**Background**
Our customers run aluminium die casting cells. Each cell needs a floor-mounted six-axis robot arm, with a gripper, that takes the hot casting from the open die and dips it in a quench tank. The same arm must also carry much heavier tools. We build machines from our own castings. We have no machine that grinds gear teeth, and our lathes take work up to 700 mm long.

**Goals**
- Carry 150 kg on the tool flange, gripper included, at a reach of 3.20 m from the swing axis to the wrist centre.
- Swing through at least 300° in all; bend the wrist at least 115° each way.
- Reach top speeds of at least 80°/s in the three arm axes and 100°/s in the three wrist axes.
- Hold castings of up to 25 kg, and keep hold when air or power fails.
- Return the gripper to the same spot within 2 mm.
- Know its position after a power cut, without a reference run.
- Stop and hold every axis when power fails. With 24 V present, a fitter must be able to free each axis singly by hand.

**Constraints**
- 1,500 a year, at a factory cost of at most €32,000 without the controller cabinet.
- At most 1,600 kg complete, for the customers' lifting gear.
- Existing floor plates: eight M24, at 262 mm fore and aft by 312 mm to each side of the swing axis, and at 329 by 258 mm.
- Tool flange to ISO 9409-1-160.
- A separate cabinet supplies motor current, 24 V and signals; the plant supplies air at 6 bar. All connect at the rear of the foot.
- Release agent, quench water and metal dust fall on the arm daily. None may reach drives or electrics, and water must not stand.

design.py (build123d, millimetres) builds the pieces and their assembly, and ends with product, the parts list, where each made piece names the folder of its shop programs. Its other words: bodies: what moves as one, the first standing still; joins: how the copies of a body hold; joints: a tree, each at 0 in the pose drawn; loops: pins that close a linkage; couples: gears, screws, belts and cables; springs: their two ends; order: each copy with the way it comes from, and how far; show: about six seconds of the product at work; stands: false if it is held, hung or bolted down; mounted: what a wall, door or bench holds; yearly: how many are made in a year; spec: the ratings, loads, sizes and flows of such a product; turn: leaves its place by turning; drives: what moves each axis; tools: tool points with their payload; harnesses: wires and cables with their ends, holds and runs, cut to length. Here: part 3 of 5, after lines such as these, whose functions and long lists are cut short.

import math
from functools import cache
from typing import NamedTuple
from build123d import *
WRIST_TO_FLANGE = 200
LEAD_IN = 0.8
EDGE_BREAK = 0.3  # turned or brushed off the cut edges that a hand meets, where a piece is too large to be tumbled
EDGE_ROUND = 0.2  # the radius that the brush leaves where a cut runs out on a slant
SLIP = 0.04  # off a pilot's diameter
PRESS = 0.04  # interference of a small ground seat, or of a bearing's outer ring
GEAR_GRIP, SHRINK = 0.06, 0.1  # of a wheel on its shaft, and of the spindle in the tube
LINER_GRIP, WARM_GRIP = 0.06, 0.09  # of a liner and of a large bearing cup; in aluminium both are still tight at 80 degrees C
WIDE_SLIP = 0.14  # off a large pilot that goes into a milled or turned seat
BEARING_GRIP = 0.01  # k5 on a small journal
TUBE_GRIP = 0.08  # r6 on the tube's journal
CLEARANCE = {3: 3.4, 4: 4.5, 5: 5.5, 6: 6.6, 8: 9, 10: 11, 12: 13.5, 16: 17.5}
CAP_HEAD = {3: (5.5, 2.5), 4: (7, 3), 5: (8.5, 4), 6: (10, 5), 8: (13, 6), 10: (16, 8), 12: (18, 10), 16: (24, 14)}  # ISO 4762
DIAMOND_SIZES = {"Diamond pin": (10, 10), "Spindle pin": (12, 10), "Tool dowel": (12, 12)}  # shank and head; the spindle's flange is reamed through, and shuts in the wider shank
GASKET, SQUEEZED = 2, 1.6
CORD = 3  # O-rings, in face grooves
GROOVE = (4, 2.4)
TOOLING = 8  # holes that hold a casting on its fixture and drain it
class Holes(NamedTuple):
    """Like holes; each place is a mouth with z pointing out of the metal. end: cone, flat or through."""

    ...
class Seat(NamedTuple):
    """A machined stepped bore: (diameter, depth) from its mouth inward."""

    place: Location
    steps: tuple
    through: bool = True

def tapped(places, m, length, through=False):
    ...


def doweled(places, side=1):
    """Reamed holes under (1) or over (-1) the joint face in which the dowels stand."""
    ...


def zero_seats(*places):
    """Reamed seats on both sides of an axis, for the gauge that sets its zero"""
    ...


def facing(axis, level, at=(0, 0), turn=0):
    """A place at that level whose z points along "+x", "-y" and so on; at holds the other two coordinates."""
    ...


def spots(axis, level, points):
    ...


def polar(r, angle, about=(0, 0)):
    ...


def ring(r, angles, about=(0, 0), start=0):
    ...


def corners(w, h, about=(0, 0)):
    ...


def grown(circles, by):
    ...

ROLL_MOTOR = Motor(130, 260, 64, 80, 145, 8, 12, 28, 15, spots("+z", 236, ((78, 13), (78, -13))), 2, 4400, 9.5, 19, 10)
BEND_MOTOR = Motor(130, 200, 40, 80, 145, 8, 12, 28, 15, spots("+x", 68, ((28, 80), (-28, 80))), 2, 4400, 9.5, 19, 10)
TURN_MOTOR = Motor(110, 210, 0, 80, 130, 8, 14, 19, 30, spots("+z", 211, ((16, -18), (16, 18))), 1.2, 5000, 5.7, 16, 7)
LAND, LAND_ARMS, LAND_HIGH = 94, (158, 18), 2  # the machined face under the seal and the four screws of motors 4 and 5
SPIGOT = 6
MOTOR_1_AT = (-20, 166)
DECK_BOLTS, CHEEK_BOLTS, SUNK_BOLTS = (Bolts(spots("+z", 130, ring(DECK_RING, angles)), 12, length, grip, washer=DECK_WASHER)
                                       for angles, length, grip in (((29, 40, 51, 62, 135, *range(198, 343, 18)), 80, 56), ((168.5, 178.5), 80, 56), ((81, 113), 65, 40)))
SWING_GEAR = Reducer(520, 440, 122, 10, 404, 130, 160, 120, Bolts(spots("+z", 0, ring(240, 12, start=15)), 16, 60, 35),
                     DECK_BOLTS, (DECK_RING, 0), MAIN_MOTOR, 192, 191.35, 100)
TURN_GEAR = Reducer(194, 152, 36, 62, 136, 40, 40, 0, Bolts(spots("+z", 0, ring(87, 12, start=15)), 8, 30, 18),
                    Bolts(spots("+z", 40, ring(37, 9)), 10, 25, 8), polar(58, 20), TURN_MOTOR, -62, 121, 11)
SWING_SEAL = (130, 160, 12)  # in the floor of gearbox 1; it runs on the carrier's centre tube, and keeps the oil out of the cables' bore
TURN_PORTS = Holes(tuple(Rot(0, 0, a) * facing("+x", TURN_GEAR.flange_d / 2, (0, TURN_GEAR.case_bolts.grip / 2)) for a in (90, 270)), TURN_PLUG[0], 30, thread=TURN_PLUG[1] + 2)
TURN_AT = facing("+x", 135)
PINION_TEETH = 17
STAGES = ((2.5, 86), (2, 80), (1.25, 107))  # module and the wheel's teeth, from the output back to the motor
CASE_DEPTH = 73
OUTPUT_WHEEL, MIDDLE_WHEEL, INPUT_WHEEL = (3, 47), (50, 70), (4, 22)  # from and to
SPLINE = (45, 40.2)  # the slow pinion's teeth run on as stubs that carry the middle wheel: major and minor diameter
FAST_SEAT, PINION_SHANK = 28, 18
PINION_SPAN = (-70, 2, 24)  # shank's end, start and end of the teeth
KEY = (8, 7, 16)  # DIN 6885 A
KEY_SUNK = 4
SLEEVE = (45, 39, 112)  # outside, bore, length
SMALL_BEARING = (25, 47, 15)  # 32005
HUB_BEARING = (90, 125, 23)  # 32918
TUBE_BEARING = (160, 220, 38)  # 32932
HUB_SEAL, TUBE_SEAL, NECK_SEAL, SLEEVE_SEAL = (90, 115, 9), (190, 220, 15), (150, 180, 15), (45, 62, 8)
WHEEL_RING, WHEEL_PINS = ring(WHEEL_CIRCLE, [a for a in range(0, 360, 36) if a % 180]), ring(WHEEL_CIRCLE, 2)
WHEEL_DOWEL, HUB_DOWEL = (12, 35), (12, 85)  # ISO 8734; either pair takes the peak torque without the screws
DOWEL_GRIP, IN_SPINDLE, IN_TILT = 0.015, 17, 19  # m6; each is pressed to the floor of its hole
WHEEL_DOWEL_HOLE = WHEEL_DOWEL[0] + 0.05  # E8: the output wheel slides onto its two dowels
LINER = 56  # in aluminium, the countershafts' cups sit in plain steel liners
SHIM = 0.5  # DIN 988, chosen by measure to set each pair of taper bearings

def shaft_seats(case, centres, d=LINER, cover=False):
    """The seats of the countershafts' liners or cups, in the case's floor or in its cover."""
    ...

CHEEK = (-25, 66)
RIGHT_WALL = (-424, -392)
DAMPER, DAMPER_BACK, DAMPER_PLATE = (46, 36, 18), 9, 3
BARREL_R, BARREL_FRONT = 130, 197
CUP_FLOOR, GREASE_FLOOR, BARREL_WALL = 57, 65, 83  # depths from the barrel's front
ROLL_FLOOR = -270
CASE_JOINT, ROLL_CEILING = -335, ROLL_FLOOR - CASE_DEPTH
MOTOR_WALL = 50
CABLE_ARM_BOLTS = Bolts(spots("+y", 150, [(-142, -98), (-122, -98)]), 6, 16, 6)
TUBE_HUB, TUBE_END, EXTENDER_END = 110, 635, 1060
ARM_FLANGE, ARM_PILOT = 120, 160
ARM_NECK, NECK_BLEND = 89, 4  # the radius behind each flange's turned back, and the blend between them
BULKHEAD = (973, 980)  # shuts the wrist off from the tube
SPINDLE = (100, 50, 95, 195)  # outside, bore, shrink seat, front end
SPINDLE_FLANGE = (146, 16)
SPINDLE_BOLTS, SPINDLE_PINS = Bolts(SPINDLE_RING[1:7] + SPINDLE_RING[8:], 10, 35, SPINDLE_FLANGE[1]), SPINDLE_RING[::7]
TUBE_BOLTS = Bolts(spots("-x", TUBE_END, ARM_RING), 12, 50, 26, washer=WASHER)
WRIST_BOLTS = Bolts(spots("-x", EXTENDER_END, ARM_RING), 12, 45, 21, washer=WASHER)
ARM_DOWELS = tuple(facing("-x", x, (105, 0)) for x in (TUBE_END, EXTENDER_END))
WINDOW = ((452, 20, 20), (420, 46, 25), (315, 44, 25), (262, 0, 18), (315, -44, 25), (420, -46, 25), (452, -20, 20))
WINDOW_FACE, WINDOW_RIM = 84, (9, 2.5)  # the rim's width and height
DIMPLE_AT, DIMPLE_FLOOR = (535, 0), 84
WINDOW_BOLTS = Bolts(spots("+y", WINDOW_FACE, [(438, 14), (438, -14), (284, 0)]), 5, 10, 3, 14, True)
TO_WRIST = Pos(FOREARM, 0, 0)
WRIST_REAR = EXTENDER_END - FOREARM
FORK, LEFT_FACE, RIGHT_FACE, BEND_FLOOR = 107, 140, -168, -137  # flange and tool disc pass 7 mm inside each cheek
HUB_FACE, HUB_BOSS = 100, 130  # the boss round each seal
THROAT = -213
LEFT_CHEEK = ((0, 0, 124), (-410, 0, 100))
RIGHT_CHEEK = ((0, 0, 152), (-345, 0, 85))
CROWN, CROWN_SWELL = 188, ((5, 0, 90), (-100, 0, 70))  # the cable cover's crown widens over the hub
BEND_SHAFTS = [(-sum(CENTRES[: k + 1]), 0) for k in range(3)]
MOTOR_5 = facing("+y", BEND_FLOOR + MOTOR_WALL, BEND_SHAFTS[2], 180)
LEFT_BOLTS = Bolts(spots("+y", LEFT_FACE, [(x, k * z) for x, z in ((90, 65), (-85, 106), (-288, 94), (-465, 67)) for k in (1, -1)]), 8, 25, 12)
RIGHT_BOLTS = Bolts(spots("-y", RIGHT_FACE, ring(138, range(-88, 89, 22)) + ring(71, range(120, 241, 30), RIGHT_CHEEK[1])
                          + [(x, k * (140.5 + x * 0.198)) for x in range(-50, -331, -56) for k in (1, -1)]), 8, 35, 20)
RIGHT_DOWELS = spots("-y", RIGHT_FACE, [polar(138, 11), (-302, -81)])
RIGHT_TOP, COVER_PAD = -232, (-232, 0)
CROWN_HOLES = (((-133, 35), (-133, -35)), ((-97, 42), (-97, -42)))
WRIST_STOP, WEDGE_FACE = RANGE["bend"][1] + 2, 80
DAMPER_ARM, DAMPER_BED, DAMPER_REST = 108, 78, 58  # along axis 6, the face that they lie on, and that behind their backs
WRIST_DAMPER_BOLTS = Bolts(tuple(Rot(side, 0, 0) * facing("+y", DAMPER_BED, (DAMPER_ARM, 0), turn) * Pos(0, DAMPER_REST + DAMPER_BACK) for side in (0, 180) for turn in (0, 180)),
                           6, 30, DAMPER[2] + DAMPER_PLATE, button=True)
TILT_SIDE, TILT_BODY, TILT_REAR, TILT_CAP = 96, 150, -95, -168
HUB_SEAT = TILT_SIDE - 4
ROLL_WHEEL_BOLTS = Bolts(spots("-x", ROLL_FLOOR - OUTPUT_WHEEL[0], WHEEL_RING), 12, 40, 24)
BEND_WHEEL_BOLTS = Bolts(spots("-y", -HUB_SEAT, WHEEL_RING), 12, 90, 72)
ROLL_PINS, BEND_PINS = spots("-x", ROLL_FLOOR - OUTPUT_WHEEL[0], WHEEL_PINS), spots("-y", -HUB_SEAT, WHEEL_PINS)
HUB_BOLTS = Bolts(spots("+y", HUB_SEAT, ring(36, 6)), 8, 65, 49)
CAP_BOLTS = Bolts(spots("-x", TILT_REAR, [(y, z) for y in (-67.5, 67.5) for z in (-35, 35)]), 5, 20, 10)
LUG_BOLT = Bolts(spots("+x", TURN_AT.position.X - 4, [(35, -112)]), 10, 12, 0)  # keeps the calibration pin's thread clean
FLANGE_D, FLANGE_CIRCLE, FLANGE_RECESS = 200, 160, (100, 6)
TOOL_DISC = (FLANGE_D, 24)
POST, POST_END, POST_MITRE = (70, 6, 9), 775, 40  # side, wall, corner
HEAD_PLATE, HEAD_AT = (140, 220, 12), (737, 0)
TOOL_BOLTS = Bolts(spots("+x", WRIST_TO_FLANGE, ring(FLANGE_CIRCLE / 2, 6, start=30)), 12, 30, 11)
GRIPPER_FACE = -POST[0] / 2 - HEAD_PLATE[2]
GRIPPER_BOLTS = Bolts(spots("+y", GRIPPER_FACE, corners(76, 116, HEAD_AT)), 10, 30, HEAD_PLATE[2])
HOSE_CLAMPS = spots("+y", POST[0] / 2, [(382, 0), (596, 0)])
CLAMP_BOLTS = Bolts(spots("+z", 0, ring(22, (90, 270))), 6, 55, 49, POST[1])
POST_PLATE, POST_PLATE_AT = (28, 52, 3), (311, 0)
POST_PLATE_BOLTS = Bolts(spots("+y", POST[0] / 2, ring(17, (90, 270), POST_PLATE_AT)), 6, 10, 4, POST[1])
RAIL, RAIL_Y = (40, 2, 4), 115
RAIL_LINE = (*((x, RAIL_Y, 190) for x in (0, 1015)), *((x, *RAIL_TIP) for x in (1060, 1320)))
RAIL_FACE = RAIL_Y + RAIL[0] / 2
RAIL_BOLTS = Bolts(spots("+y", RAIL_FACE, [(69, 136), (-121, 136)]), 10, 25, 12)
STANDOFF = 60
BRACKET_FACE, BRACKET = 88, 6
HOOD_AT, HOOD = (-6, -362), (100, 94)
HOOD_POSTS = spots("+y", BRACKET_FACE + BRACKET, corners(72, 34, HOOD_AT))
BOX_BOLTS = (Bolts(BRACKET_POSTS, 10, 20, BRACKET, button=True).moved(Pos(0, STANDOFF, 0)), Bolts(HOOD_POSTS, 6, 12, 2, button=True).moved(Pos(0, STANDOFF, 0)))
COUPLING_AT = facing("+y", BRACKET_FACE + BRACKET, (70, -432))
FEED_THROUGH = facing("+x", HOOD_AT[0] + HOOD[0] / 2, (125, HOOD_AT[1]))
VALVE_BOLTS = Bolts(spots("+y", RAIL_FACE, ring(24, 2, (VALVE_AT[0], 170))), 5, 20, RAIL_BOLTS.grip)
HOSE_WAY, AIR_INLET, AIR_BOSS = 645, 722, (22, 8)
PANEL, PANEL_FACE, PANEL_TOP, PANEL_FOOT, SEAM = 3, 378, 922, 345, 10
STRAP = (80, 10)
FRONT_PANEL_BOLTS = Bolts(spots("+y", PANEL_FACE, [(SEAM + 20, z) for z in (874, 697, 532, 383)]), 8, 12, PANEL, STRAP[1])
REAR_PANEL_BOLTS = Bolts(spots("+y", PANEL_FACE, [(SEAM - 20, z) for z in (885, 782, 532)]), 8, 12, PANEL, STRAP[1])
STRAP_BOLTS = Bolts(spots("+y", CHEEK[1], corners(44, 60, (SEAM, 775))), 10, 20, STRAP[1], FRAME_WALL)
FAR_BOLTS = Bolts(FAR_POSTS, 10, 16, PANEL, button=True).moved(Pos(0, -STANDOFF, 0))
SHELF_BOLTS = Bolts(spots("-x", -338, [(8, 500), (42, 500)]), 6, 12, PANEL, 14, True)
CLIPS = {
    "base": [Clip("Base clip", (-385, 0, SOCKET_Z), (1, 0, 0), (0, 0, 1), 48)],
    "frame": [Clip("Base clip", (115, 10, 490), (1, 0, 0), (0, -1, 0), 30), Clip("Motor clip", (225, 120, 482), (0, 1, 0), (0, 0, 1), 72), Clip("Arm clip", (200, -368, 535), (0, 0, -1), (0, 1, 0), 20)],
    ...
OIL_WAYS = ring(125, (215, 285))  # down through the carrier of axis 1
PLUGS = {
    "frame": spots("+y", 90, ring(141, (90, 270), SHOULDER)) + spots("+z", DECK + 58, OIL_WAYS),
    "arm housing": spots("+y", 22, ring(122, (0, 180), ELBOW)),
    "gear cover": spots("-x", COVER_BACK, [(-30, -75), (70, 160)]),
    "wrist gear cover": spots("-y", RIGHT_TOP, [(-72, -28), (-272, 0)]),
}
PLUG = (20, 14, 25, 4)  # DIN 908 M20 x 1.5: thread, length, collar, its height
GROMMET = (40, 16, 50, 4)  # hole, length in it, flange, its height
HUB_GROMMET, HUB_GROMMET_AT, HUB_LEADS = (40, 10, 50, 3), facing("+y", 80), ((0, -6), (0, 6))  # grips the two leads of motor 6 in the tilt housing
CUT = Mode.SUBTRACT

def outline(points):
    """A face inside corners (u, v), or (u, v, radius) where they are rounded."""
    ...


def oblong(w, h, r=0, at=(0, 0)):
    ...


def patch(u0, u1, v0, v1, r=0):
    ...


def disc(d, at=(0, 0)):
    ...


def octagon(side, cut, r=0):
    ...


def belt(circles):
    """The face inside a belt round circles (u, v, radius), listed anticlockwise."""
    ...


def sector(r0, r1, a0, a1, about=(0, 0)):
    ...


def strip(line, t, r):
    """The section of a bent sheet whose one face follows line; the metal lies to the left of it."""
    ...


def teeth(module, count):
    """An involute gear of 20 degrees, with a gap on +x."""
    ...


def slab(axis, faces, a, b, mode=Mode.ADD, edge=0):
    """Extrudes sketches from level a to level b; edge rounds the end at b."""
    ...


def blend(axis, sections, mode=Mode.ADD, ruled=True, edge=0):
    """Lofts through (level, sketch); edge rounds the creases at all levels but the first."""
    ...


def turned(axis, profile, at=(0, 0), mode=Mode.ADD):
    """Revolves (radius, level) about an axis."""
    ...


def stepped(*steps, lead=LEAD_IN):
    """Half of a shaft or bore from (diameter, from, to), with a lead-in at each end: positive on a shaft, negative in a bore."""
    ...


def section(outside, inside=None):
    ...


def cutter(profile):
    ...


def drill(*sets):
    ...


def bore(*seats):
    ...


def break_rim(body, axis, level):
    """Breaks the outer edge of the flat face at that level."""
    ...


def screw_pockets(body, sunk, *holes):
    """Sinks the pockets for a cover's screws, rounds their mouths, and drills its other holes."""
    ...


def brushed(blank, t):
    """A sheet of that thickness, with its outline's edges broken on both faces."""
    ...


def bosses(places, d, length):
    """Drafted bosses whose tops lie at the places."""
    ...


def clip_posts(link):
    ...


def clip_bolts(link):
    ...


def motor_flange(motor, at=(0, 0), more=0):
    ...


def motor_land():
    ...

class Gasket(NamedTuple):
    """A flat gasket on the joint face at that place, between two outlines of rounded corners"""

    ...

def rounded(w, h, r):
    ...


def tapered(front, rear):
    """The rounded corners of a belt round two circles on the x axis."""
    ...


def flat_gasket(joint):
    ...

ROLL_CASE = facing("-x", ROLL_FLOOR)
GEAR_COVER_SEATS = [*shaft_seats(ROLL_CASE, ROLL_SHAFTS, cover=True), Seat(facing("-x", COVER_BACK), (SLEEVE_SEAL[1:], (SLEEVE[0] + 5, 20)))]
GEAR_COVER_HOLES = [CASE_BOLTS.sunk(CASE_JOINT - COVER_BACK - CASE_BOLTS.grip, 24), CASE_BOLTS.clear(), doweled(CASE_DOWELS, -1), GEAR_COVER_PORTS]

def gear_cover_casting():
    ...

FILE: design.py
def make_gear_cover():
    with BuildPart() as cover:
        add(gear_cover_casting())
        break_rim(cover, "x", CASE_JOINT)
        bore(*GEAR_COVER_SEATS)
        screw_pockets(cover, *GEAR_COVER_HOLES)
    return cover.part


# ================================================================ tube, spindle and extender
TUBE_SHOULDER = BARREL_FRONT - CUP_FLOOR + TUBE_BEARING[2]
TUBE_NECK = stepped((NECK_SEAL[0], TUBE_HUB, TUBE_SHOULDER - 40), (TUBE_BEARING[0] + TUBE_GRIP, TUBE_SHOULDER - 39, TUBE_SHOULDER), (178, TUBE_SHOULDER, TUBE_SHOULDER + 1),
                    (TUBE_SEAL[0], TUBE_SHOULDER + 3, BARREL_FRONT + 3), (210, BARREL_FRONT + 3 + EDGE_BREAK, BARREL_FRONT + 12), lead=1.5)[:-1]
TUBE_NECK.insert(-2, (TUBE_NECK[-1][0] - EDGE_BREAK, BARREL_FRONT + 3))
TUBE_FLANGE = [(ARM_FLANGE, TUBE_END - TUBE_BOLTS.grip), (ARM_FLANGE, TUBE_END - 1.5), (ARM_FLANGE - 1.5, TUBE_END)]
TUBE_BODY = ((104, 230), (98, 490, 40))
TUBE_SKIN = [*TUBE_NECK, *TUBE_BODY, (91.5, 520, 40), (ARM_NECK, 590, 300), (ARM_NECK, TUBE_FLANGE[0][1], NECK_BLEND), *TUBE_FLANGE]
TUBE_BORE = [(SPINDLE[2] / 2 + 1, TUBE_HUB), (SPINDLE[2] / 2, TUBE_HUB + 1), (SPINDLE[2] / 2, SPINDLE[3]), (35, SPINDLE[3])]
TUBE_MOUTH = [(70, TUBE_END - SPIGOT - 1), (ARM_PILOT / 2, TUBE_END - SPIGOT - 1), (ARM_PILOT / 2, TUBE_END - 1), (ARM_PILOT / 2 + 1, TUBE_END)]
BOTH_SIDES = (Rot(0, 0, 0), Rot(180, 0, 0))
RIM_HOLES = [Holes(tuple(Rot(a, 0, 0) * facing("+y", r, (x, 0)) for a in (43, 137, 223, 317)), 5, 4, "cone")
             for x, r in ((TUBE_END - TUBE_BOLTS.grip / 2, ARM_FLANGE), (EXTENDER_END - WRIST_BOLTS.grip / 2, ARM_FLANGE - 2))]
TUBE_HOLES = [RIM_HOLES[0], TUBE_BOLTS.clear(), doweled(ARM_DOWELS[:1], -1), clip_bolts("tube").tapped(), *(WINDOW_BOLTS.moved(side).tapped() for side in BOTH_SIDES),
              SPINDLE_BOLTS.tapped(), doweled(SPINDLE_PINS)._replace(d=DIAMOND_SIZES["Spindle pin"][0]), zero_seats(Rot(45, 0, 0) * facing("+z", 105, (BARREL_FRONT + 13, 0)))]


@cache
def tube_room():
    with BuildPart() as room:
        turned("x", section([*TUBE_BORE, (35, 212), (91, 228, 10), (86, 487, 40), (80.5, 517, 40), (79, 570, 100), (70, 605), *TUBE_MOUTH]))
        for k in (1, -1):
            slab("y", patch(245, 470, -70, 70), k * (WINDOW_FACE - WINDOW_BOLTS.wall), k * 110, CUT)
            slab("y", oblong(72, 60, 0, DIMPLE_AT), k * (DIMPLE_FLOOR - 9), k * 110, CUT)
        slab("z", oblong(20, 18, 4, (CLIPS["tube"][0].at[0], -26)), -100, 100, CUT)  # bridge for the cable clip, 2 clear of its band
    return room.part


@cache
def tube_casting():
    with BuildPart() as arm:
        turned("x", section([(r + WINDOW_RIM[1], x) for r, x, *rounding in TUBE_BODY]))
        slab("y", Face(outline(WINDOW).outer_wire().offset_2d(WINDOW_RIM[0])), -110, 110, Mode.INTERSECT)  # the windows' rims
        turned("x", section(TUBE_SKIN))
        add(tube_room(), mode=CUT)
        for k in (1, -1):
            slab("y", outline(WINDOW), k * WINDOW_FACE, k * 110, CUT)
            slab("y", patch(305, 422, -30, 30, 24), k * 60, k * 110, CUT)
            blend("y", [(k * DIMPLE_FLOOR, oblong(48, 30, 13, DIMPLE_AT)), (k * (DIMPLE_FLOOR + 15), oblong(66, 48, 22, DIMPLE_AT))], CUT)
        clip_posts("tube")
    return arm.part


def make_arm_tube():
    with BuildPart() as arm:
        add(tube_casting())
        break_rim(arm, "x", TUBE_FLANGE[0][1])
        drill(*TUBE_HOLES)
    return arm.part


def make_window_cover():
    with BuildPart() as cover:
        slab("y", Face(outline(WINDOW).outer_wire().offset_2d(-2)), WINDOW_FACE, WINDOW_FACE + WINDOW_BOLTS.grip)
        drill(WINDOW_BOLTS.clear())
    return cover.part


# The tube's shaft is a piece of its own, shrunk in and bolted, as the whole is longer than the lathe
SPINDLE_REAR, SPINDLE_BACK = ROLL_FLOOR - OUTPUT_WHEEL[0], TUBE_HUB - SPINDLE_FLANGE[1]
SPINDLE_SIDES = (stepped((HUB_BEARING[0], SPINDLE_REAR, SPINDLE_REAR + 45), (SPINDLE[0], SPINDLE_REAR + 50, SPINDLE_BACK - 8), (SPINDLE[0] + 5, SPINDLE_BACK - 1, SPINDLE_BACK),
                         (SPINDLE_FLANGE[0], SPINDLE_BACK, TUBE_HUB), (SPINDLE[2] + SHRINK, TUBE_HUB, SPINDLE[3] - 1)),
                 stepped((SPINDLE[1], SPINDLE_REAR, SPINDLE[3] - 1), lead=-1.5))
SPINDLE_HOLES = [ROLL_WHEEL_BOLTS.tapped(), Holes(ROLL_PINS, WHEEL_DOWEL[0], IN_SPINDLE, "cone", reamed=True),
                 SPINDLE_BOLTS.clear().from_below(), Holes(tuple(p * Rot(180, 0, 0) for p in SPINDLE_PINS), DIAMOND_SIZES["Spindle pin"][1], SPINDLE_FLANGE[1], reamed=True)]


def make_spindle():
    with BuildPart() as spindle:
        turned("x", section(*SPINDLE_SIDES))
        drill(*SPINDLE_HOLES)
    return spindle.part


EXTENDER_REAR = stepped((ARM_PILOT - WIDE_SLIP, TUBE_END - SPIGOT, TUBE_END), (2 * ARM_FLANGE - 3, TUBE_END, TUBE_END + 1))[:4] + [(ARM_FLANGE, TUBE_END + 1.5), (ARM_FLANGE, TUBE_END + 30)]
EXTENDER_BACK = EXTENDER_END - WRIST_BOLTS.grip
EXTENDER_RIM = (2 * ARM_FLANGE - 4, EXTENDER_BACK, EXTENDER_END)
EXTENDER_FRONT = [(ARM_FLANGE - 2, EXTENDER_BACK), *stepped(EXTENDER_RIM, lead=EDGE_BREAK)[2:], *stepped(EXTENDER_RIM, (ARM_PILOT - WIDE_SLIP, EXTENDER_END, EXTENDER_END + SPIGOT))[3:]]
EXTENDER_SKIN = [*EXTENDER_REAR, (ARM_FLANGE - 2, TUBE_END + 42, 9), (ARM_NECK, TUBE_END + 45, 10), (ARM_NECK, EXTENDER_FRONT[0][1], NECK_BLEND), *EXTENDER_FRONT]
EXTENDER_ROOM = [(68, TUBE_END - SPIGOT), (68, TUBE_END + 10), (79, TUBE_END + 50, 20), (79, EXTENDER_END - 20, 10), (68, EXTENDER_END - 6), (68, EXTENDER_END + SPIGOT)]
EXTENDER_HOLES = [RIM_HOLES[1], TUBE_BOLTS.tapped(), WRIST_BOLTS.clear(), doweled(ARM_DOWELS[:1]), doweled(ARM_DOWELS[1:], -1),
                  Holes(spots("-z", -ARM_NECK, [(BULKHEAD[0] - 6, 0)]), 6, 11)]  # the tube's drain


@cache
def extender_casting():
    with BuildPart() as extender:
        turned("x", section(EXTENDER_SKIN, EXTENDER_ROOM))
        slab("x", disc(2 * ARM_NECK - 10) - disc(GROMMET[0]), *BULKHEAD)
        slab("x", sector(ARM_NECK - 4, ARM_NECK + 1.5, -21, 21), 705, 795)  # raised panel
    return extender.part


def make_extender():
    with BuildPart() as extender:
        add(extender_casting())
        break_rim(extender, "x", EXTENDER_BACK)
        drill(*EXTENDER_HOLES)
    return extender.part


# ================================================================ spur gears, the same in axes 4 and 5
def tips(module, count=PINION_TEETH):
    return module * (count + 2)


JOURNAL = SMALL_BEARING[0] + BEARING_GRIP
JOURNALS = ((JOURNAL, -SMALL_BEARING[2], 0), (JOURNAL, CASE_DEPTH, CASE_DEPTH + SMALL_BEARING[2]))
SLOW_STEPS = (JOURNALS[0], (31, 0, 2), (tips(STAGES[0][0]), 2, MIDDLE_WHEEL[0]), (SPLINE[0] + GEAR_GRIP, MIDDLE_WHEEL[0], CASE_DEPTH - 2), (31, CASE_DEPTH - 2, CASE_DEPTH), JOURNALS[1])
FAST_STEPS = (JOURNALS[0], (FAST_SEAT + GEAR_GRIP, 0, INPUT_WHEEL[1]), (tips(STAGES[1][0]), INPUT_WHEEL[1], CASE_DEPTH - 2), (FAST_SEAT, CASE_DEPTH - 2, CASE_DEPTH), JOURNALS[1])
PINION_STEPS = ((PINION_SHANK + PRESS, *PINION_SPAN[:2]), (tips(STAGES[2][0]), *PINION_SPAN[1:]))
FAST_KEY = facing("+x", FAST_SEAT / 2 - KEY_SUNK, (0, sum(INPUT_WHEEL) / 2 - 1))
WHEEL_BOLTS = ROLL_WHEEL_BOLTS.moved(ROLL_CASE.inverse())
WHEEL_SUNK = OUTPUT_WHEEL[1] - OUTPUT_WHEEL[0] - WHEEL_BOLTS.grip
WHEEL_HOLES = [Holes(spots("+z", OUTPUT_WHEEL[1], WHEEL_RING), 19, WHEEL_SUNK, "flat"), WHEEL_BOLTS.clear(),
               Holes(spots("-z", OUTPUT_WHEEL[0], WHEEL_PINS), WHEEL_DOWEL_HOLE, WHEEL_DOWEL[1] - IN_SPINDLE + 0.3, "flat"),  # their floors shut the dowels in; a punch reaches them through the small holes
               *(Holes(spots("+z", OUTPUT_WHEEL[1], points), d, OUTPUT_WHEEL[1] - OUTPUT_WHEEL[0]) for points, d in ((WHEEL_PINS, 8), (ring(76, 12), 25)))]
WHEEL_HUB = (102, SHIM - 2, OUTPUT_WHEEL[0])
WHEEL_BORE = ((HUB_BEARING[0], *WHEEL_HUB[1:]), (SLEEVE[0], *OUTPUT_WHEEL))


def stub_teeth(d):
    return (teeth(STAGES[0][0], PINION_TEETH) & disc(d)).face()


def pinion_shaft(steps, module, key=None, spline=None):
    d, a, b = next(s for s in steps if s[0] == tips(module))
    with BuildPart() as shaft:
        turned("z", section(stepped(*steps, lead=0.5)))
        slab("z", disc(d + 2), a, spline[2] if spline else b, CUT)
        slab("z", teeth(module, PINION_TEETH), a, spline[2] if spline else b)
        if spline:
            slab("z", disc(d + 2) - disc(spline[0]), *spline[1:], CUT)
        if key:
            extrude(key * oblong(KEY[0], KEY[2], KEY[0] / 2), KEY[1], mode=CUT)
    return shaft.part


def make_slow_shaft():
    return pinion_shaft(SLOW_STEPS, STAGES[0][0], spline=SLOW_STEPS[3])


def make_fast_shaft():
    return pinion_shaft(FAST_STEPS, STAGES[1][0], FAST_KEY)


def make_motor_pinion():
    return pinion_shaft(PINION_STEPS, STAGES[2][0])


KEYWAY_TOP = FAST_SEAT / 2 + KEY[1] - KEY_SUNK + 0.3


def bored_wheel(stage, span, seat):
    slab("z", teeth(*stage), *span)
    turned("z", section(stepped((seat, *span), lead=-0.5)), mode=CUT)


def make_middle_wheel():
    with BuildPart() as wheel:
        bored_wheel(STAGES[1], MIDDLE_WHEEL, SPLINE[1])
        slab("z", stub_teeth(SPLINE[0]), *MIDDLE_WHEEL, CUT)
    return wheel.part


def make_input_wheel():
    with BuildPart() as wheel:
        bored_wheel(STAGES[2], INPUT_WHEEL, FAST_SEAT)
        slab("z", patch(0, KEYWAY_TOP, -KEY[0] / 2, KEY[0] / 2), *INPUT_WHEEL, CUT)
    return wheel.part


LINER_SIDES = (stepped((LINER + LINER_GRIP, -SMALL_BEARING[2], 0), lead=0.5), stepped((SMALL_BEARING[1], -SMALL_BEARING[2], 0), lead=-0.5))


def make_bearing_liner():
    with BuildPart() as liner:
        turned("z", section(*LINER_SIDES))
    return liner.part


def make_output_wheel():
    with BuildPart() as wheel:
        slab("z", teeth(*STAGES[0]), *OUTPUT_WHEEL)
        slab("z", disc(WHEEL_HUB[0]), *WHEEL_HUB[1:])
        turned("z", section(stepped(*WHEEL_BORE, lead=-0.5)), mode=CUT)
        drill(*WHEEL_HOLES)
    return wheel.part


SLEEVE_SIDES = (stepped((SLEEVE[0] + 2 * PRESS, 15, 15 + SLEEVE[2])), stepped((SLEEVE[1], 15, 15 + SLEEVE[2]), lead=-1.2))


def make_cable_sleeve():
    with BuildPart() as sleeve:
        turned("z", section(*SLEEVE_SIDES))
    return sleeve.part


# ================================================================ wrist
BEND_CASE = facing("-y", BEND_FLOOR)
HUB_STEPS = ((HUB_BEARING[1] - WARM_GRIP, HUB_BEARING[2] + 2), (HUB_SEAL[1], -BEND_FLOOR - HUB_FACE))
WRIST_SEATS = [Seat(BEND_CASE, HUB_STEPS), Seat(facing("+y", -BEND_FLOOR), HUB_STEPS), *shaft_seats(BEND_CASE, BEND_SHAFTS),
               BEND_MOTOR.seat(MOTOR_5, MOTOR_WALL), Seat(facing("-x", WRIST_REAR), ((ARM_PILOT, SPIGOT + 1), (136, 12)))]

WRIST_TOOLING = [Holes(spots("+x", THROAT, ring(42, 2)), TOOLING, 17), Holes(spots("-y", RIGHT_FACE + 7, ring(140, (-99, -11, 99))), TOOLING, -FORK - RIGHT_FACE - 7)]
THROAT_PLUG = (10, 16)  # set screws shut the two fixture holes that lead inside
WRIST_HOLES = [WRIST_BOLTS.moved(TO_WRIST.inverse()).tapped(), doweled(ARM_DOWELS[1:]).moved(TO_WRIST.inverse()), LEFT_BOLTS.tapped(), RIGHT_BOLTS.tapped(), doweled(RIGHT_DOWELS),
               BEND_MOTOR.bolts().moved(MOTOR_5).tapped(), clip_bolts("wrist").tapped(),
               tapped(WRIST_TOOLING[0].places, THROAT_PLUG[0], WRIST_TOOLING[0].depth, True), zero_seats(facing("+z", 125.5, (0, FORK + 13)))]


def stop_wedge():
    """Its flanks lie flat on the dampers' noses at the stops."""
    apex = (-(DAMPER_REST + DAMPER[1]) / math.sin(math.radians(WRIST_STOP)), 0)
    x, z = polar(54, WRIST_STOP, apex)
    return outline([(*apex, 4), (x, z, 6), (THROAT - 2, z), (THROAT - 2, -z), (x, -z, 6)])


@cache
def wrist_casting():
    r, pad = ARM_FLANGE - 2, MOTOR_5.position.Y
    room = outline([(THROAT - 17, -70, 6), (THROAT - 17, 70, 6), (-245, 72), (-290, 102, 30), (-400, 92, 40), (-400, -92, 40), (-290, -102, 30), (-245, -72)])
    with BuildPart() as wrist:
        slab("x", disc(2 * r), WRIST_REAR, WRIST_REAR + 30)
        blend("x", [(WRIST_REAR + 22, patch(2 - r, r - 2, 2 - r, r - 2, r - 4)), (-435, patch(-128, 122, -119, 119, 100)), (-360, patch(-144, 126, -124, 124, 72)),
                    (-285, patch(-150, 127, -127, 127, 56)), (-210, patch(-150, 127, -122, 122, 52))], ruled=False)
        blend("y", [(LEFT_FACE, belt(LEFT_CHEEK)), (LEFT_FACE - 14, belt(grown(LEFT_CHEEK, 1))), (FORK - 2, belt([(0, 0, 125), (-408, 0, 102)])), (40, belt([(0, 0, 126), (-402, 0, 103)]))])
        blend("y", [(RIGHT_FACE, belt(RIGHT_CHEEK)), (RIGHT_FACE + 22, belt([(0, 0, 153), (-335, 0, 104)])), (2 - FORK, belt([(0, 0, 153), (-325, 0, 122)])), (-40, belt([(0, 0, 153), (-325, 0, 121)]))])
        slab("y", outline([(THROAT, 62, 30), (-345, 170), (200, 170), (200, -170), (-345, -170), (THROAT, -62, 30)]), -FORK, FORK, CUT)
        slab("y", room, pad - 4, 104, CUT)
        turned("x", section([(68, WRIST_REAR + 12), (72, WRIST_REAR + 42, 10), (96, WRIST_REAR + 70, 20), (90, -385)]), mode=CUT)
        slab("y", belt([(-250, 0, 84), (-410, 0, 74)]) & (room + patch(-500, -300, -90, 90)), 30, LEFT_FACE, CUT)  # motor 5 goes in here, behind the throat's wall
        slab("y", motor_flange(BEND_MOTOR, BEND_SHAFTS[2]), pad - 5, pad - LAND_HIGH)
        extrude(MOTOR_5 * motor_land(), LAND_HIGH, dir=(0, -1, 0))
        bosses((facing("-y", HUB_FACE), facing("+y", -HUB_FACE)), HUB_BOSS, FORK - HUB_FACE + 1)
        for k in (1, -1):
            slab("y", stop_wedge(), k * (FORK + 1), k * WEDGE_FACE)
        slab("y", patch(-404, -384, -84, 84), 112, -BEND_FLOOR)  # bridge for the cable clip
        slab("y", belt(grown(LEFT_CHEEK, -25)), -BEND_FLOOR, LEFT_FACE, CUT)
        slab("y", patch(-250, -85, -78, 78, 30), FORK + 14, LEFT_FACE, CUT)
        slab("y", belt(grown(RIGHT_CHEEK, -28)), RIGHT_FACE, BEND_FLOOR, CUT)
        add([cutter([(0, 0), (8, 0), (8.5, 7), (0, 7)]).moved(p) for p in WRIST_TOOLING[1].places], mode=CUT)
        clip_posts("wrist")
    return wrist.part


def make_wrist_housing():
    with BuildPart() as wrist:
        add(wrist_casting())
        bore(*WRIST_SEATS)
        drill(*WRIST_HOLES, *WRIST_TOOLING)
    return wrist.part


WRIST_GASKET = Gasket(facing("+y", LEFT_FACE), tapered(*LEFT_CHEEK), tapered(*grown(LEFT_CHEEK, -25)), LEFT_BOLTS)
CABLE_COVER_FACE = LEFT_FACE + SQUEEZED
CROWN_THREADS = [tapped(spots("+y", CROWN, points), m, 14) for points, m in zip(CROWN_HOLES, (16, 8))]
CABLE_COVER_HOLES = [LEFT_BOLTS.sunk(30, 19), LEFT_BOLTS.clear(), *CROWN_THREADS,
                     Holes(spots("+y", LEFT_FACE + 36, [(x, k * z) for x, z in ((35, 104), (-161, 101)) for k in (1, -1)]), 10, 28, "flat")]


@cache
def cable_cover_casting():
    with BuildPart() as cover:
        blend("y", [(CABLE_COVER_FACE, belt(LEFT_CHEEK)), (LEFT_FACE + 16, belt(grown(LEFT_CHEEK, -1))), (CROWN, belt([(12, 0, 78), (-416, 0, 67)]))], edge=8)
        blend("y", [(LEFT_FACE + 16, belt([(0, 0, 119), (-110, 0, 100)])), (CROWN, belt(CROWN_SWELL))], edge=6)
        blend("y", [(CABLE_COVER_FACE, belt(grown(LEFT_CHEEK, -27))), (LEFT_FACE + 20, belt(grown(LEFT_CHEEK, -28))), (CROWN - 7, belt([(10, 0, 73), (-412, 0, 62)]))], CUT, edge=4)
        blend("y", [(LEFT_FACE + 16, belt([(0, 0, 95), (-110, 0, 85)])), (CROWN - 7, belt(grown(CROWN_SWELL, -6)))], CUT, edge=4)
        for holes in CROWN_THREADS:  # blind, in bosses
            bosses([p * Pos(0, 0, -holes.depth - 9) * Rot(180, 0, 0) for p in holes.places], holes.d + 11, holes.depth + 5)
    return cover.part


def make_wrist_cable_cover():
    with BuildPart() as cover:
        add(cable_cover_casting())
        break_rim(cover, "y", CABLE_COVER_FACE)
        screw_pockets(cover, *CABLE_COVER_HOLES)
    return cover.part


def make_wrist_gasket():
    return flat_gasket(WRIST_GASKET)


BEND_CEILING = BEND_FLOOR - CASE_DEPTH
WRIST_COVER_SEATS = shaft_seats(BEND_CASE, BEND_SHAFTS, cover=True)
WRIST_COVER_PORTS = tapped(PLUGS["wrist gear cover"], PLUG[0], BEND_CEILING - RIGHT_TOP, True)
WRIST_COVER_HOLES = [RIGHT_BOLTS.sunk(26, 16), RIGHT_BOLTS.clear(), doweled(RIGHT_DOWELS, -1), WRIST_COVER_PORTS, tapped(spots("-y", RIGHT_TOP, corners(48, 68, (-122, 0))), 6, 9),
                     Holes(spots("-y", RIGHT_TOP - 3, ring(16, (90, 270), COVER_PAD)), 4, 3, "cone")]


@cache
def wrist_cover_casting():
    with BuildPart() as cover:
        blend("y", [(RIGHT_FACE, belt(RIGHT_CHEEK)), (RIGHT_FACE - 24, belt(grown(RIGHT_CHEEK, -2))), (BEND_CEILING - 8, belt(grown(RIGHT_CHEEK, -30)))], edge=8)
        blend("y", [(BEND_CEILING - 4, belt([(0, 0, 76), (-335, 0, 52)])), (RIGHT_TOP, belt([(0, 0, 64), (-335, 0, 42)]))], edge=5)
        blend("y", [(RIGHT_TOP + 1, oblong(42, 52, 11, COVER_PAD)), (RIGHT_TOP - 3, oblong(38, 48, 9, COVER_PAD))])
        blend("y", [(BEND_CEILING - 6, patch(-53, -37, 50, 106, 6)), (BEND_CEILING - 14, patch(-50, -40, 50, 98, 4))])  # rib
        turned("y", [(0, RIGHT_TOP), (52, RIGHT_TOP), (49, RIGHT_TOP + 5), (0, RIGHT_TOP + 5)], mode=CUT)
        blend("y", [(RIGHT_FACE, belt(grown(RIGHT_CHEEK, -28))), (RIGHT_FACE - 22, belt(grown(RIGHT_CHEEK, -29))), (BEND_CEILING, belt(grown(RIGHT_CHEEK, -40)))], CUT)
    return cover.part


def make_wrist_gear_cover():
    with BuildPart() as cover:
        add(wrist_cover_casting())
        break_rim(cover, "y", RIGHT_FACE)
        bore(*WRIST_COVER_SEATS)
        screw_pockets(cover, *WRIST_COVER_HOLES)
    return cover.part


HUB_BORE, MOTOR_ROOM, LEAD_POCKET = 55, 120, 70
TILT_SEATS = [Seat(TURN_AT, ((TURN_GEAR.body_d, 15),)), Seat(facing("-y", -TILT_SIDE), ((HUB_BEARING[0], TILT_SIDE - HUB_SEAT),), False),
              Seat(facing("+y", TILT_SIDE), ((HUB_BEARING[0], TILT_SIDE - HUB_SEAT), (HUB_BORE, TILT_SIDE - HUB_GROMMET_AT.position.Y), (HUB_GROMMET[0], TILT_SIDE - MOTOR_ROOM / 2)))]
TILT_HOLES = [TURN_GEAR.case_bolts.moved(TURN_AT).tapped(), BEND_WHEEL_BOLTS.tapped(), HUB_BOLTS.tapped(), CAP_BOLTS.tapped(),
              Holes(BEND_PINS, HUB_DOWEL[0], IN_TILT, "cone", reamed=True), zero_seats(facing("+z", 97, (114, 0)), facing("+y", 55, (108, -112))), WRIST_DAMPER_BOLTS.tapped(), LUG_BOLT.tapped()]


@cache
def tilt_casting():
    front = TURN_AT.position.X
    with BuildPart() as tilt:
        slab("x", oblong(TILT_BODY, TILT_BODY - 6, 28), TILT_REAR, 70)
        turned("x", section([(68, 40), (90, 62, 15), (97, 105, 10), (97, front)]))
        bosses((facing("+y", TILT_SIDE), facing("-y", -TILT_SIDE)), 112, 36)
        slab("x", patch(15, 55, -126, -70, 8), front - 36, front - 4)  # calibration lug
        slab("x", [oblong(2 * DAMPER_BED, 2 * DAMPER_REST + 56, 6), oblong(2 * TILT_SIDE - 2, 2 * DAMPER_REST, 2)], DAMPER_ARM - 24, DAMPER_ARM + 24)  # beds and back rests of the dampers
        slab("x", oblong(MOTOR_ROOM, MOTOR_ROOM, 14), TILT_REAR, 70, CUT)
        slab("x", disc(TURN_GEAR.body_d + 6), 68, front - 15, CUT)
        slab("y", oblong(22, 100, 10), 50, LEAD_POCKET, CUT)  # the leads cross here from the corners of motor 6 to the hub
    return tilt.part


def make_tilt_housing():
    with BuildPart() as tilt:
        add(tilt_casting())
        bore(*TILT_SEATS)
        drill(*TILT_HOLES)
    return tilt.part


CAP_GASKET = Gasket(facing("-x", TILT_REAR), rounded(TILT_BODY, TILT_BODY - 6, 28), rounded(120, 131, 19), CAP_BOLTS)
CAP_FACE, CAP_SEAM = TILT_REAR - SQUEEZED, TILT_CAP + 16
MOTOR_CAP_HOLES = [CAP_BOLTS.clear()._replace(depth=CAP_BOLTS.grip - SQUEEZED)]


@cache
def motor_cap_casting():
    with BuildPart() as cap:
        blend("x", [(CAP_FACE, oblong(TILT_BODY, TILT_BODY - 6, 28)), (TILT_REAR - CAP_BOLTS.grip, oblong(TILT_BODY - 1, TILT_BODY - 7, 28))])
        blend("x", [(TILT_REAR - 5, oblong(126, 142, 22)), (CAP_SEAM, oblong(124, 140, 22))])
        blend("x", [(CAP_SEAM, oblong(122, 136, 21)), (TILT_CAP, oblong(121, 135, 21))], edge=6)
        for z, wide in ((0, 20), (47, 8), (-47, 8)):  # ribs beside the screws' pockets
            blend("x", [(TILT_REAR - 8, oblong(138, wide + 3, 2, (0, z))), (CAP_SEAM + 2, oblong(129, wide, 2, (0, z)))])
        blend("x", [(CAP_FACE, oblong(116, 131, 17)), (TILT_CAP + 4.5, oblong(113, 127, 17))], CUT, edge=2)
    return cap.part


def make_motor_cap():
    with BuildPart() as cap:
        add(motor_cap_casting())
        drill(*MOTOR_CAP_HOLES)
    return cap.part


def make_cap_gasket():
    return flat_gasket(CAP_GASKET)


DRIVE_HUB = stepped((HUB_BEARING[0], BEND_FLOOR - OUTPUT_WHEEL[0], -HUB_SEAT))
# The cable hub's bearing is packed with grease, which its collar keeps in
CABLE_HUB = (stepped((HUB_BEARING[0], HUB_SEAT, -BEND_FLOOR - 2), (HUB_BEARING[1] - 1, -BEND_FLOOR - 2, HUB_SEAT + HUB_BOLTS.grip)), stepped((HUB_BORE, HUB_SEAT, HUB_SEAT + HUB_BOLTS.grip), lead=-1.5))
DRIVE_HUB_HOLES = [Holes(spots("-y", DRIVE_HUB[0][1], points), d, DRIVE_HUB[-1][1] - DRIVE_HUB[0][1], reamed=points is WHEEL_PINS)
                   for points, d in ((WHEEL_RING, CLEARANCE[BEND_WHEEL_BOLTS.m]), (WHEEL_PINS, HUB_DOWEL[0]))]


def make_drive_hub():
    with BuildPart() as hub:
        turned("y", section(DRIVE_HUB))
        drill(*DRIVE_HUB_HOLES)
    return hub.part


def make_cable_hub():
    with BuildPart() as hub:
        turned("y", section(*CABLE_HUB))
        drill(HUB_BOLTS.clear())
    return hub.part


FLANGE_BACK = TURN_AT.position.X + TURN_GEAR.out
FLANGE_FLOOR = WRIST_TO_FLANGE - FLANGE_RECESS[1]
TOOL_FLANGE = (stepped((FLANGE_D, FLANGE_BACK, WRIST_TO_FLANGE), lead=1.5), stepped((TURN_GEAR.spigot, FLANGE_BACK, FLANGE_FLOOR), (FLANGE_RECESS[0], FLANGE_FLOOR, WRIST_TO_FLANGE), lead=-LEAD_IN))
TOOL_DOWEL = facing("+x", WRIST_TO_FLANGE, (FLANGE_CIRCLE / 2, 0))
FLANGE_HOLES = [TURN_GEAR.out_bolts.moved(TURN_AT).sunk(11, 17), TURN_GEAR.out_bolts.moved(TURN_AT).clear(), doweled(TURN_GEAR.dowels(), -1).moved(TURN_AT),
                tapped(spots("+x", WRIST_TO_FLANGE, ring(FLANGE_CIRCLE / 2, range(30, 360, 30))), 12, WRIST_TO_FLANGE - FLANGE_BACK, True), doweled([TOOL_DOWEL])._replace(d=12),
                zero_seats(facing("+z", FLANGE_D / 2, ((FLANGE_BACK + WRIST_TO_FLANGE) / 2, 0)))]


def make_tool_flange():
    with BuildPart() as flange:
        turned("x", section(*TOOL_FLANGE))
        drill(*FLANGE_HOLES)
    return flange.part


# ================================================================ gripper post, rail, elbow box and panels
DISC_FACE = WRIST_TO_FLANGE + TOOL_DISC[1]
DISC_SIDE = stepped((FLANGE_RECESS[0] - SLIP, FLANGE_FLOOR + 1, WRIST_TO_FLANGE), (TOOL_DISC[0], WRIST_TO_FLANGE, DISC_FACE))
DISC_HOLES = [TOOL_BOLTS.sunk(TOOL_DISC[1] - TOOL_BOLTS.grip), TOOL_BOLTS.clear(), doweled([TOOL_DOWEL], -1)._replace(d=12)]


def make_tool_disc():
    with BuildPart() as plate:
        turned("x", section(DISC_SIDE))
        drill(*DISC_HOLES)
    return plate.part


def box_tube(size, start, end, cuts):
    """Square tube along x. cuts: mitre and bevel of each end, which move the cut along it as y and z grow."""
    side, wall, r = size
    with BuildPart() as bar:
        slab("x", oblong(side, side, r), start - side, end + side)
        slab("x", oblong(side - 2 * wall, side - 2 * wall, r - wall), start - side, end + side, CUT)
        for x, angles, keep in zip((start, end), cuts, (Keep.TOP, Keep.BOTTOM)):
            split(bisect_by=Plane((x, 0, 0), z_dir=(1, *(-math.tan(math.radians(a)) for a in angles))), keep=keep)
    return bar.part


POST_CUTS = ((0, 0), (-POST_MITRE, 0))
POST_HOLES = [*(CLAMP_BOLTS.moved(p).tapped() for p in HOSE_CLAMPS), POST_PLATE_BOLTS.tapped(), Holes((facing("+y", POST[0] / 2, (HOSE_WAY, 0)), facing("-y", -POST[0] / 2, (AIR_INLET, 0))), 25, POST[1])]


def make_tool_post():
    with BuildPart() as post:
        add(box_tube(POST, DISC_FACE, POST_END, POST_CUTS))
        fillet(post.faces().sort_by(Axis.X)[-1].edges(), EDGE_ROUND)
        drill(*POST_HOLES)
    return post.part


def make_post_plate():
    with BuildPart() as plate:
        slab("y", oblong(*POST_PLATE, POST_PLATE_AT), POST[0] / 2, POST[0] / 2 + POST_PLATE_BOLTS.grip)
        drill(POST_PLATE_BOLTS.clear())
    return plate.part


def make_head_plate():
    with BuildPart() as plate:
        slab("y", oblong(*HEAD_PLATE[:2], 6, HEAD_AT), GRIPPER_FACE, -POST[0] / 2)
        slab("y", disc(25, (AIR_INLET, 0)), GRIPPER_FACE, -POST[0] / 2, CUT)
        drill(GRIPPER_BOLTS.clear(), Holes(spots("+y", -POST[0] / 2, [(HEAD_AT[0] + x, z) for x in (-48, 0, 48) for z in (-90, 90)]), 13, HEAD_PLATE[2]))
    return plate.part


RAIL_LENGTHS = [math.dist(a, b) for a, b in zip(RAIL_LINE, RAIL_LINE[1:])]
RAIL_WAYS = [(Vector(b) - Vector(a)).normalized() for a, b in zip(RAIL_LINE, RAIL_LINE[1:])]
RAIL_SEAM = RAIL_WAYS[0] + RAIL_WAYS[1]
RAIL_CUTS = [[[k * math.degrees(math.atan2(v, RAIL_SEAM.X)) for v in (RAIL_SEAM.Y, RAIL_SEAM.Z)] for k in ends] for ends in ((0, -1), (1, 1), (-1, 0))]
RAIL_PLACES = [Location(start, tuple(RAIL_WAYS[0].cross(RAIL_WAYS[1])), RAIL_WAYS[0].get_angle(along)) for start, along in zip(RAIL_LINE, RAIL_WAYS)]


def make_rail_beam():
    return box_tube(RAIL, 0, RAIL_LENGTHS[0], RAIL_CUTS[0])


def make_rail_crank():
    return box_tube(RAIL, 0, RAIL_LENGTHS[1], RAIL_CUTS[1])


def make_rail_tip():
    return box_tube(RAIL, 0, RAIL_LENGTHS[2], RAIL_CUTS[2])


def make_rail_plate():
    with BuildPart() as plate:
        slab("y", patch(-143, 105, 118, 184, 5), RAIL_FACE, RAIL_FACE + RAIL_BOLTS.grip)
        drill(RAIL_BOLTS.clear(), VALVE_BOLTS.clear())
    return plate.part


BRACKET_THREADS = [tapped(HOOD_POSTS, 6, BRACKET, True), CLAMP_BOLTS.moved(COUPLING_AT).tapped()]


def elbow_bracket_blank():
    with BuildPart() as bracket:
        slab("y", outline([(95, -316, 6), (-343, -316, 6), (-343, -382, 6), (-70, -386, 10), (-56, -412, 10), (8, -414, 8), (8, -464, 6), (95, -464, 6)]), BRACKET_FACE, BRACKET_FACE + BRACKET)
        slab("y", [belt([(*a, 4), (*b, 4)]) for a, b in (((49, -332), (57, -352)), ((30, -427), (46, -439)))], BRACKET_FACE, BRACKET_FACE + BRACKET, CUT)  # slots for ties
        drill(BOX_BOLTS[0].clear(), *BRACKET_THREADS)
    return bracket.part


def make_elbow_bracket():
    return brushed(elbow_bracket_blank(), BRACKET)


class Folded(NamedTuple):
    """A sheet bent about lines along one axis: the line of one face, the thickness and the inner radius."""

    axis: str
    line: tuple
    t: float
    r: float


HOOD_FACE = BRACKET_FACE + BRACKET + STANDOFF
HOOD_FOLD = Folded("z", [(HOOD_AT[0] + k * HOOD[0] / 2, y) for k, y in ((-1, HOOD_FACE - 18), (-1, HOOD_FACE), (1, HOOD_FACE), (1, HOOD_FACE - 54))], 2, 4)
STRAP_FOLD = Folded("x", ((PANEL_FACE, PANEL_FOOT + 10), (PANEL_FACE, PANEL_TOP - 4), (CHEEK[1], PANEL_TOP - 4), (CHEEK[1], 725)), STRAP[1], 12)
FRONT_FOLD = Folded("x", ((PANEL_FACE - 80, PANEL_TOP), (PANEL_FACE, PANEL_TOP), (PANEL_FACE, PANEL_FOOT)), PANEL, 4)
REAR_FOLD = Folded("z", (polar(390, 203, (SEAM - 42, PANEL_FACE)), (SEAM - 42, PANEL_FACE), (SEAM - 1, PANEL_FACE)), PANEL, 4)
KNEE, DROOP = (150, -120), -26
CABLE_ARM_FOLD = Folded("x", ((KNEE[0], -86), KNEE, polar(170, DROOP, KNEE)), CABLE_ARM_BOLTS.grip, 6)
CABLE_TIE = Pos(-132, *polar(152, DROOP, KNEE)) * Rot(DROOP, 0, 0) * Pos(0, 0, CABLE_ARM_FOLD.t)
SHELF_FOLD = Folded("y", ((-566, 436), (-338, 436), (-338, 520)), PANEL, 4)


def folded(sheet, a, b):
    slab(sheet.axis, strip(sheet.line, sheet.t, sheet.r), a, b)


def make_elbow_hood():
    with BuildPart() as hood:
        folded(HOOD_FOLD, HOOD_AT[1] - HOOD[1] / 2, HOOD_AT[1] + HOOD[1] / 2)
        drill(BOX_BOLTS[1].clear(), Holes((FEED_THROUGH * Pos(0, 0, HOOD_FOLD.t),), 16.2, HOOD_FOLD.t))
    return hood.part


def make_cable_arm():
    with BuildPart() as arm:
        folded(CABLE_ARM_FOLD, -152, -112)
        extrude([CABLE_TIE * oblong(10, 6, 1, (0, v)) for v in (-9, 9)], -CABLE_ARM_FOLD.t, mode=CUT)
        drill(CABLE_ARM_BOLTS.clear())
    return arm.part


def panel_strap_blank():
    with BuildPart() as strap:
        folded(STRAP_FOLD, SEAM - STRAP[0] / 2, SEAM + STRAP[0] / 2)
        drill(STRAP_BOLTS.clear(), FRONT_PANEL_BOLTS.tapped(), REAR_PANEL_BOLTS.tapped())
    return strap.part


def make_panel_strap():
    return brushed(panel_strap_blank(), STRAP_FOLD.t)


def front_panel_blank():
    with BuildPart() as panel:
        folded(FRONT_FOLD, SEAM + 1, 416)
        drill(FRONT_PANEL_BOLTS.clear())
    return panel.part


def make_front_panel():
    return brushed(front_panel_blank(), PANEL)


def rear_panel_blank():
    with BuildPart() as panel:
        folded(REAR_FOLD, PANEL_FOOT, PANEL_TOP + 14)
        extrude(Plane((*REAR_FOLD.line[1], 0), (*polar(1, 203), 0), (*polar(1, 113), 0)) * outline([(10, PANEL_FOOT), (391, PANEL_FOOT), (391, PANEL_FOOT + 40)]), 5, both=True, mode=CUT)
        drill(REAR_PANEL_BOLTS.clear())
    return panel.part


def make_rear_panel():
    return brushed(rear_panel_blank(), PANEL)


def far_panel_blank():
    face = RIGHT_WALL[0] - STANDOFF
    with BuildPart() as panel:
        slab("y", outline([(500, 400, 10), (500, 1005), (470, 1040), (-485, 1040), (-515, 1005), (-515, 400, 10)]), face, face - FAR_BOLTS.grip)
        drill(FAR_BOLTS.clear())
    return panel.part


def make_far_panel():
    return brushed(far_panel_blank(), FAR_BOLTS.grip)


def make_drip_shelf():
    with BuildPart() as shelf:
        folded(SHELF_FOLD, -4, 200)
        drill(SHELF_BOLTS.clear())
    return shelf.part


# ================================================================ bought parts
def o_ring_groove(pilot):
    turned("z", corners(*GROOVE, (pilot / 2 + 3.5, GROOVE[1] / 2)), mode=CUT)


@cache
def make_o_ring(pilot):
    with BuildPart() as seal:
        Torus(pilot / 2 + 3.5, CORD / 2)
    return seal.part


def rotor_steps(motor, play=0):
    """Shaft, magnet rotor, brake disc and resolver rotor."""
    end = motor.length - max(motor.cap, 20)
    return [(motor.shaft + play / 10, -motor.nose, 30 - play), (motor.side / 2 + play, 30 - play, end - 55 + play), (motor.shaft + play / 10, end - 55 + play, end - 36 - play),
            (motor.side * 0.6 + play, end - 36 - play, end - 28 + play), (motor.shaft + play / 10, end - 28 + play, end - 14 - play), (38 + play, end - 14 - play, end + play)]


def shaft_key(motor, play=0):
    return patch(0, motor.shaft / 2 + 3 + play, -motor.shaft // 6 + 1, motor.shaft // 6)


@cache
def make_motor(motor):
    side, end, notch = motor.side, motor.length - motor.cap, motor.circle / 2 / math.sqrt(2) - CAP_HEAD[motor.screw][0] / 2 - 5
    with BuildPart() as case:
        slab("z", motor_flange(motor), 0, end)
        slab("z", [Rot(0, 0, a) * patch(notch, side, notch, side, 10) for a in range(0, 360, 90)], motor.flange, end, CUT)
        for seam in (40, end - 1):
            slab("z", oblong(side + 2, side + 2) - oblong(side - 1.6, side - 1.6), seam, seam + 1, CUT)
        slab("z", disc(motor.pilot - SLIP), -5, 0)
        if motor.cap:
            blend("z", [(end - 2, octagon(side - 6, side * 0.27, 4)), (motor.length, octagon(side - 14, side * 0.22, 4))], edge=2)
            slab("z", [disc(8, p) for p in ring(side * 0.42, 4, start=45)], motor.length, motor.length + 3)
            slab("y", disc(10, (0, 24)), side / 2 - 3, side / 2, CUT)  # sight glass
        bosses(motor.sockets, 22, 9)
        if motor is ROLL_MOTOR:
            slab("z", patch(side / 2 - 8, side / 2 + 25, -26, 26, 5), end + 4, motor.sockets[0].position.Z - 8)  # angled sockets
            slab("y", [disc(8, (x, end - 7)) for x in (-32, 32)], side / 2 - 1, side / 2 + 2)  # screw heads at the cap's seam
        o_ring_groove(motor.pilot)
        turned("z", section(stepped(*rotor_steps(motor, 1))), mode=CUT)
        drill(motor.bolts().clear())
    return case.part


@cache
def make_rotor(motor):
    with BuildPart() as rotor:
        turned("z", section(stepped(*rotor_steps(motor))))
        if motor in (ROLL_MOTOR, BEND_MOTOR):
            slab("z", disc(PINION_SHANK), -motor.nose, 35 - motor.nose, CUT)
        else:
            slab("z", shaft_key(motor), 2 - motor.nose, -12)
    return rotor.part


def input_steps(gear, play=0):
    nose = gear.motor.nose
    return [(gear.motor.shaft - 2 + play, -nose - 55 - play, -nose - 8 - play), (gear.motor.shaft * 1.6 + play, -nose - 8 - play, -10)]


def make_input_gear(gear):
    with BuildPart() as pinion:
        turned("z", section(stepped(*input_steps(gear))))
        slab("z", (disc(gear.motor.shaft) + shaft_key(gear.motor, 0.3)).face(), -gear.motor.nose, -10, CUT)
    return pinion.part


def motor_on(gear):
    return Pos(*MOTOR_1_AT, gear.motor_face) if gear.bore else facing("-z", gear.motor_face)


def carrier_steps(gear, play=0):
    """The carrier, with the shoulders of its two main bearings."""
    d, low = gear.out_d + play, 20 - gear.back
    return [(d, low - 20 * play, low + 8 - play), (d + 8, low + 8 - play, low + 20 + play), (d, low + 20 + play, gear.front - 16 - play),
            (d + 8, gear.front - 16 - play, gear.front - 6 + play), (d, gear.front - 6 + play, gear.out)]


def case_threads(gear):
    return [tapped(gear.motor.bolts().moved(motor_on(gear)).places, gear.motor.screw, 14, True)] if gear is TURN_GEAR else []


def carrier_threads(gear):
    return [bolts.tapped() for bolts in ((DECK_BOLTS, CHEEK_BOLTS, SUNK_BOLTS) if gear is SWING_GEAR else [gear.out_bolts])]


def make_reducer_case(gear):
    flange = gear.case_bolts.grip
    with BuildPart() as case:
        turned("z", section(stepped((gear.body_d - SLIP, -gear.back, 0), (gear.flange_d, 0, flange), (gear.body_d, flange, gear.front), lead=1)))
        turned("z", corners(3, 2, (gear.body_d / 2, (flange + gear.front) / 2)), mode=CUT)
        turned("z", section(stepped(*carrier_steps(gear, 0.1), lead=0.1)), mode=CUT)
        slab("z", disc(SWING_SEAL[1] - 10 if gear.bore else TURN_MOTOR.pilot), -gear.back, 20 - gear.back, CUT)
        if gear.bore:
            bore(Seat(facing("-z", -gear.back), (SWING_SEAL[1:],)))
        if gear is TURN_GEAR:
            drill(TURN_PORTS)
        o_ring_groove(gear.body_d)
        drill(gear.case_bolts.clear(), *case_threads(gear))
    return case.part


def make_reducer_carrier(gear):
    with BuildPart() as carrier:
        turned("z", section(stepped(*carrier_steps(gear), (gear.spigot - SLIP, gear.out, gear.out + SPIGOT))))
        if gear.bore:
            turned("z", section(stepped((SWING_SEAL[0], -gear.back, gear.front))))  # centre tube
            slab("z", [disc(gear.bore), *(disc(PLUG[0], p) for p in OIL_WAYS)], -gear.back, gear.out + SPIGOT, CUT)
        add(cutter(section(stepped(*input_steps(gear, 1)))).moved(motor_on(gear)), mode=CUT)
        drill(*carrier_threads(gear), doweled(gear.dowels()))
    return carrier.part
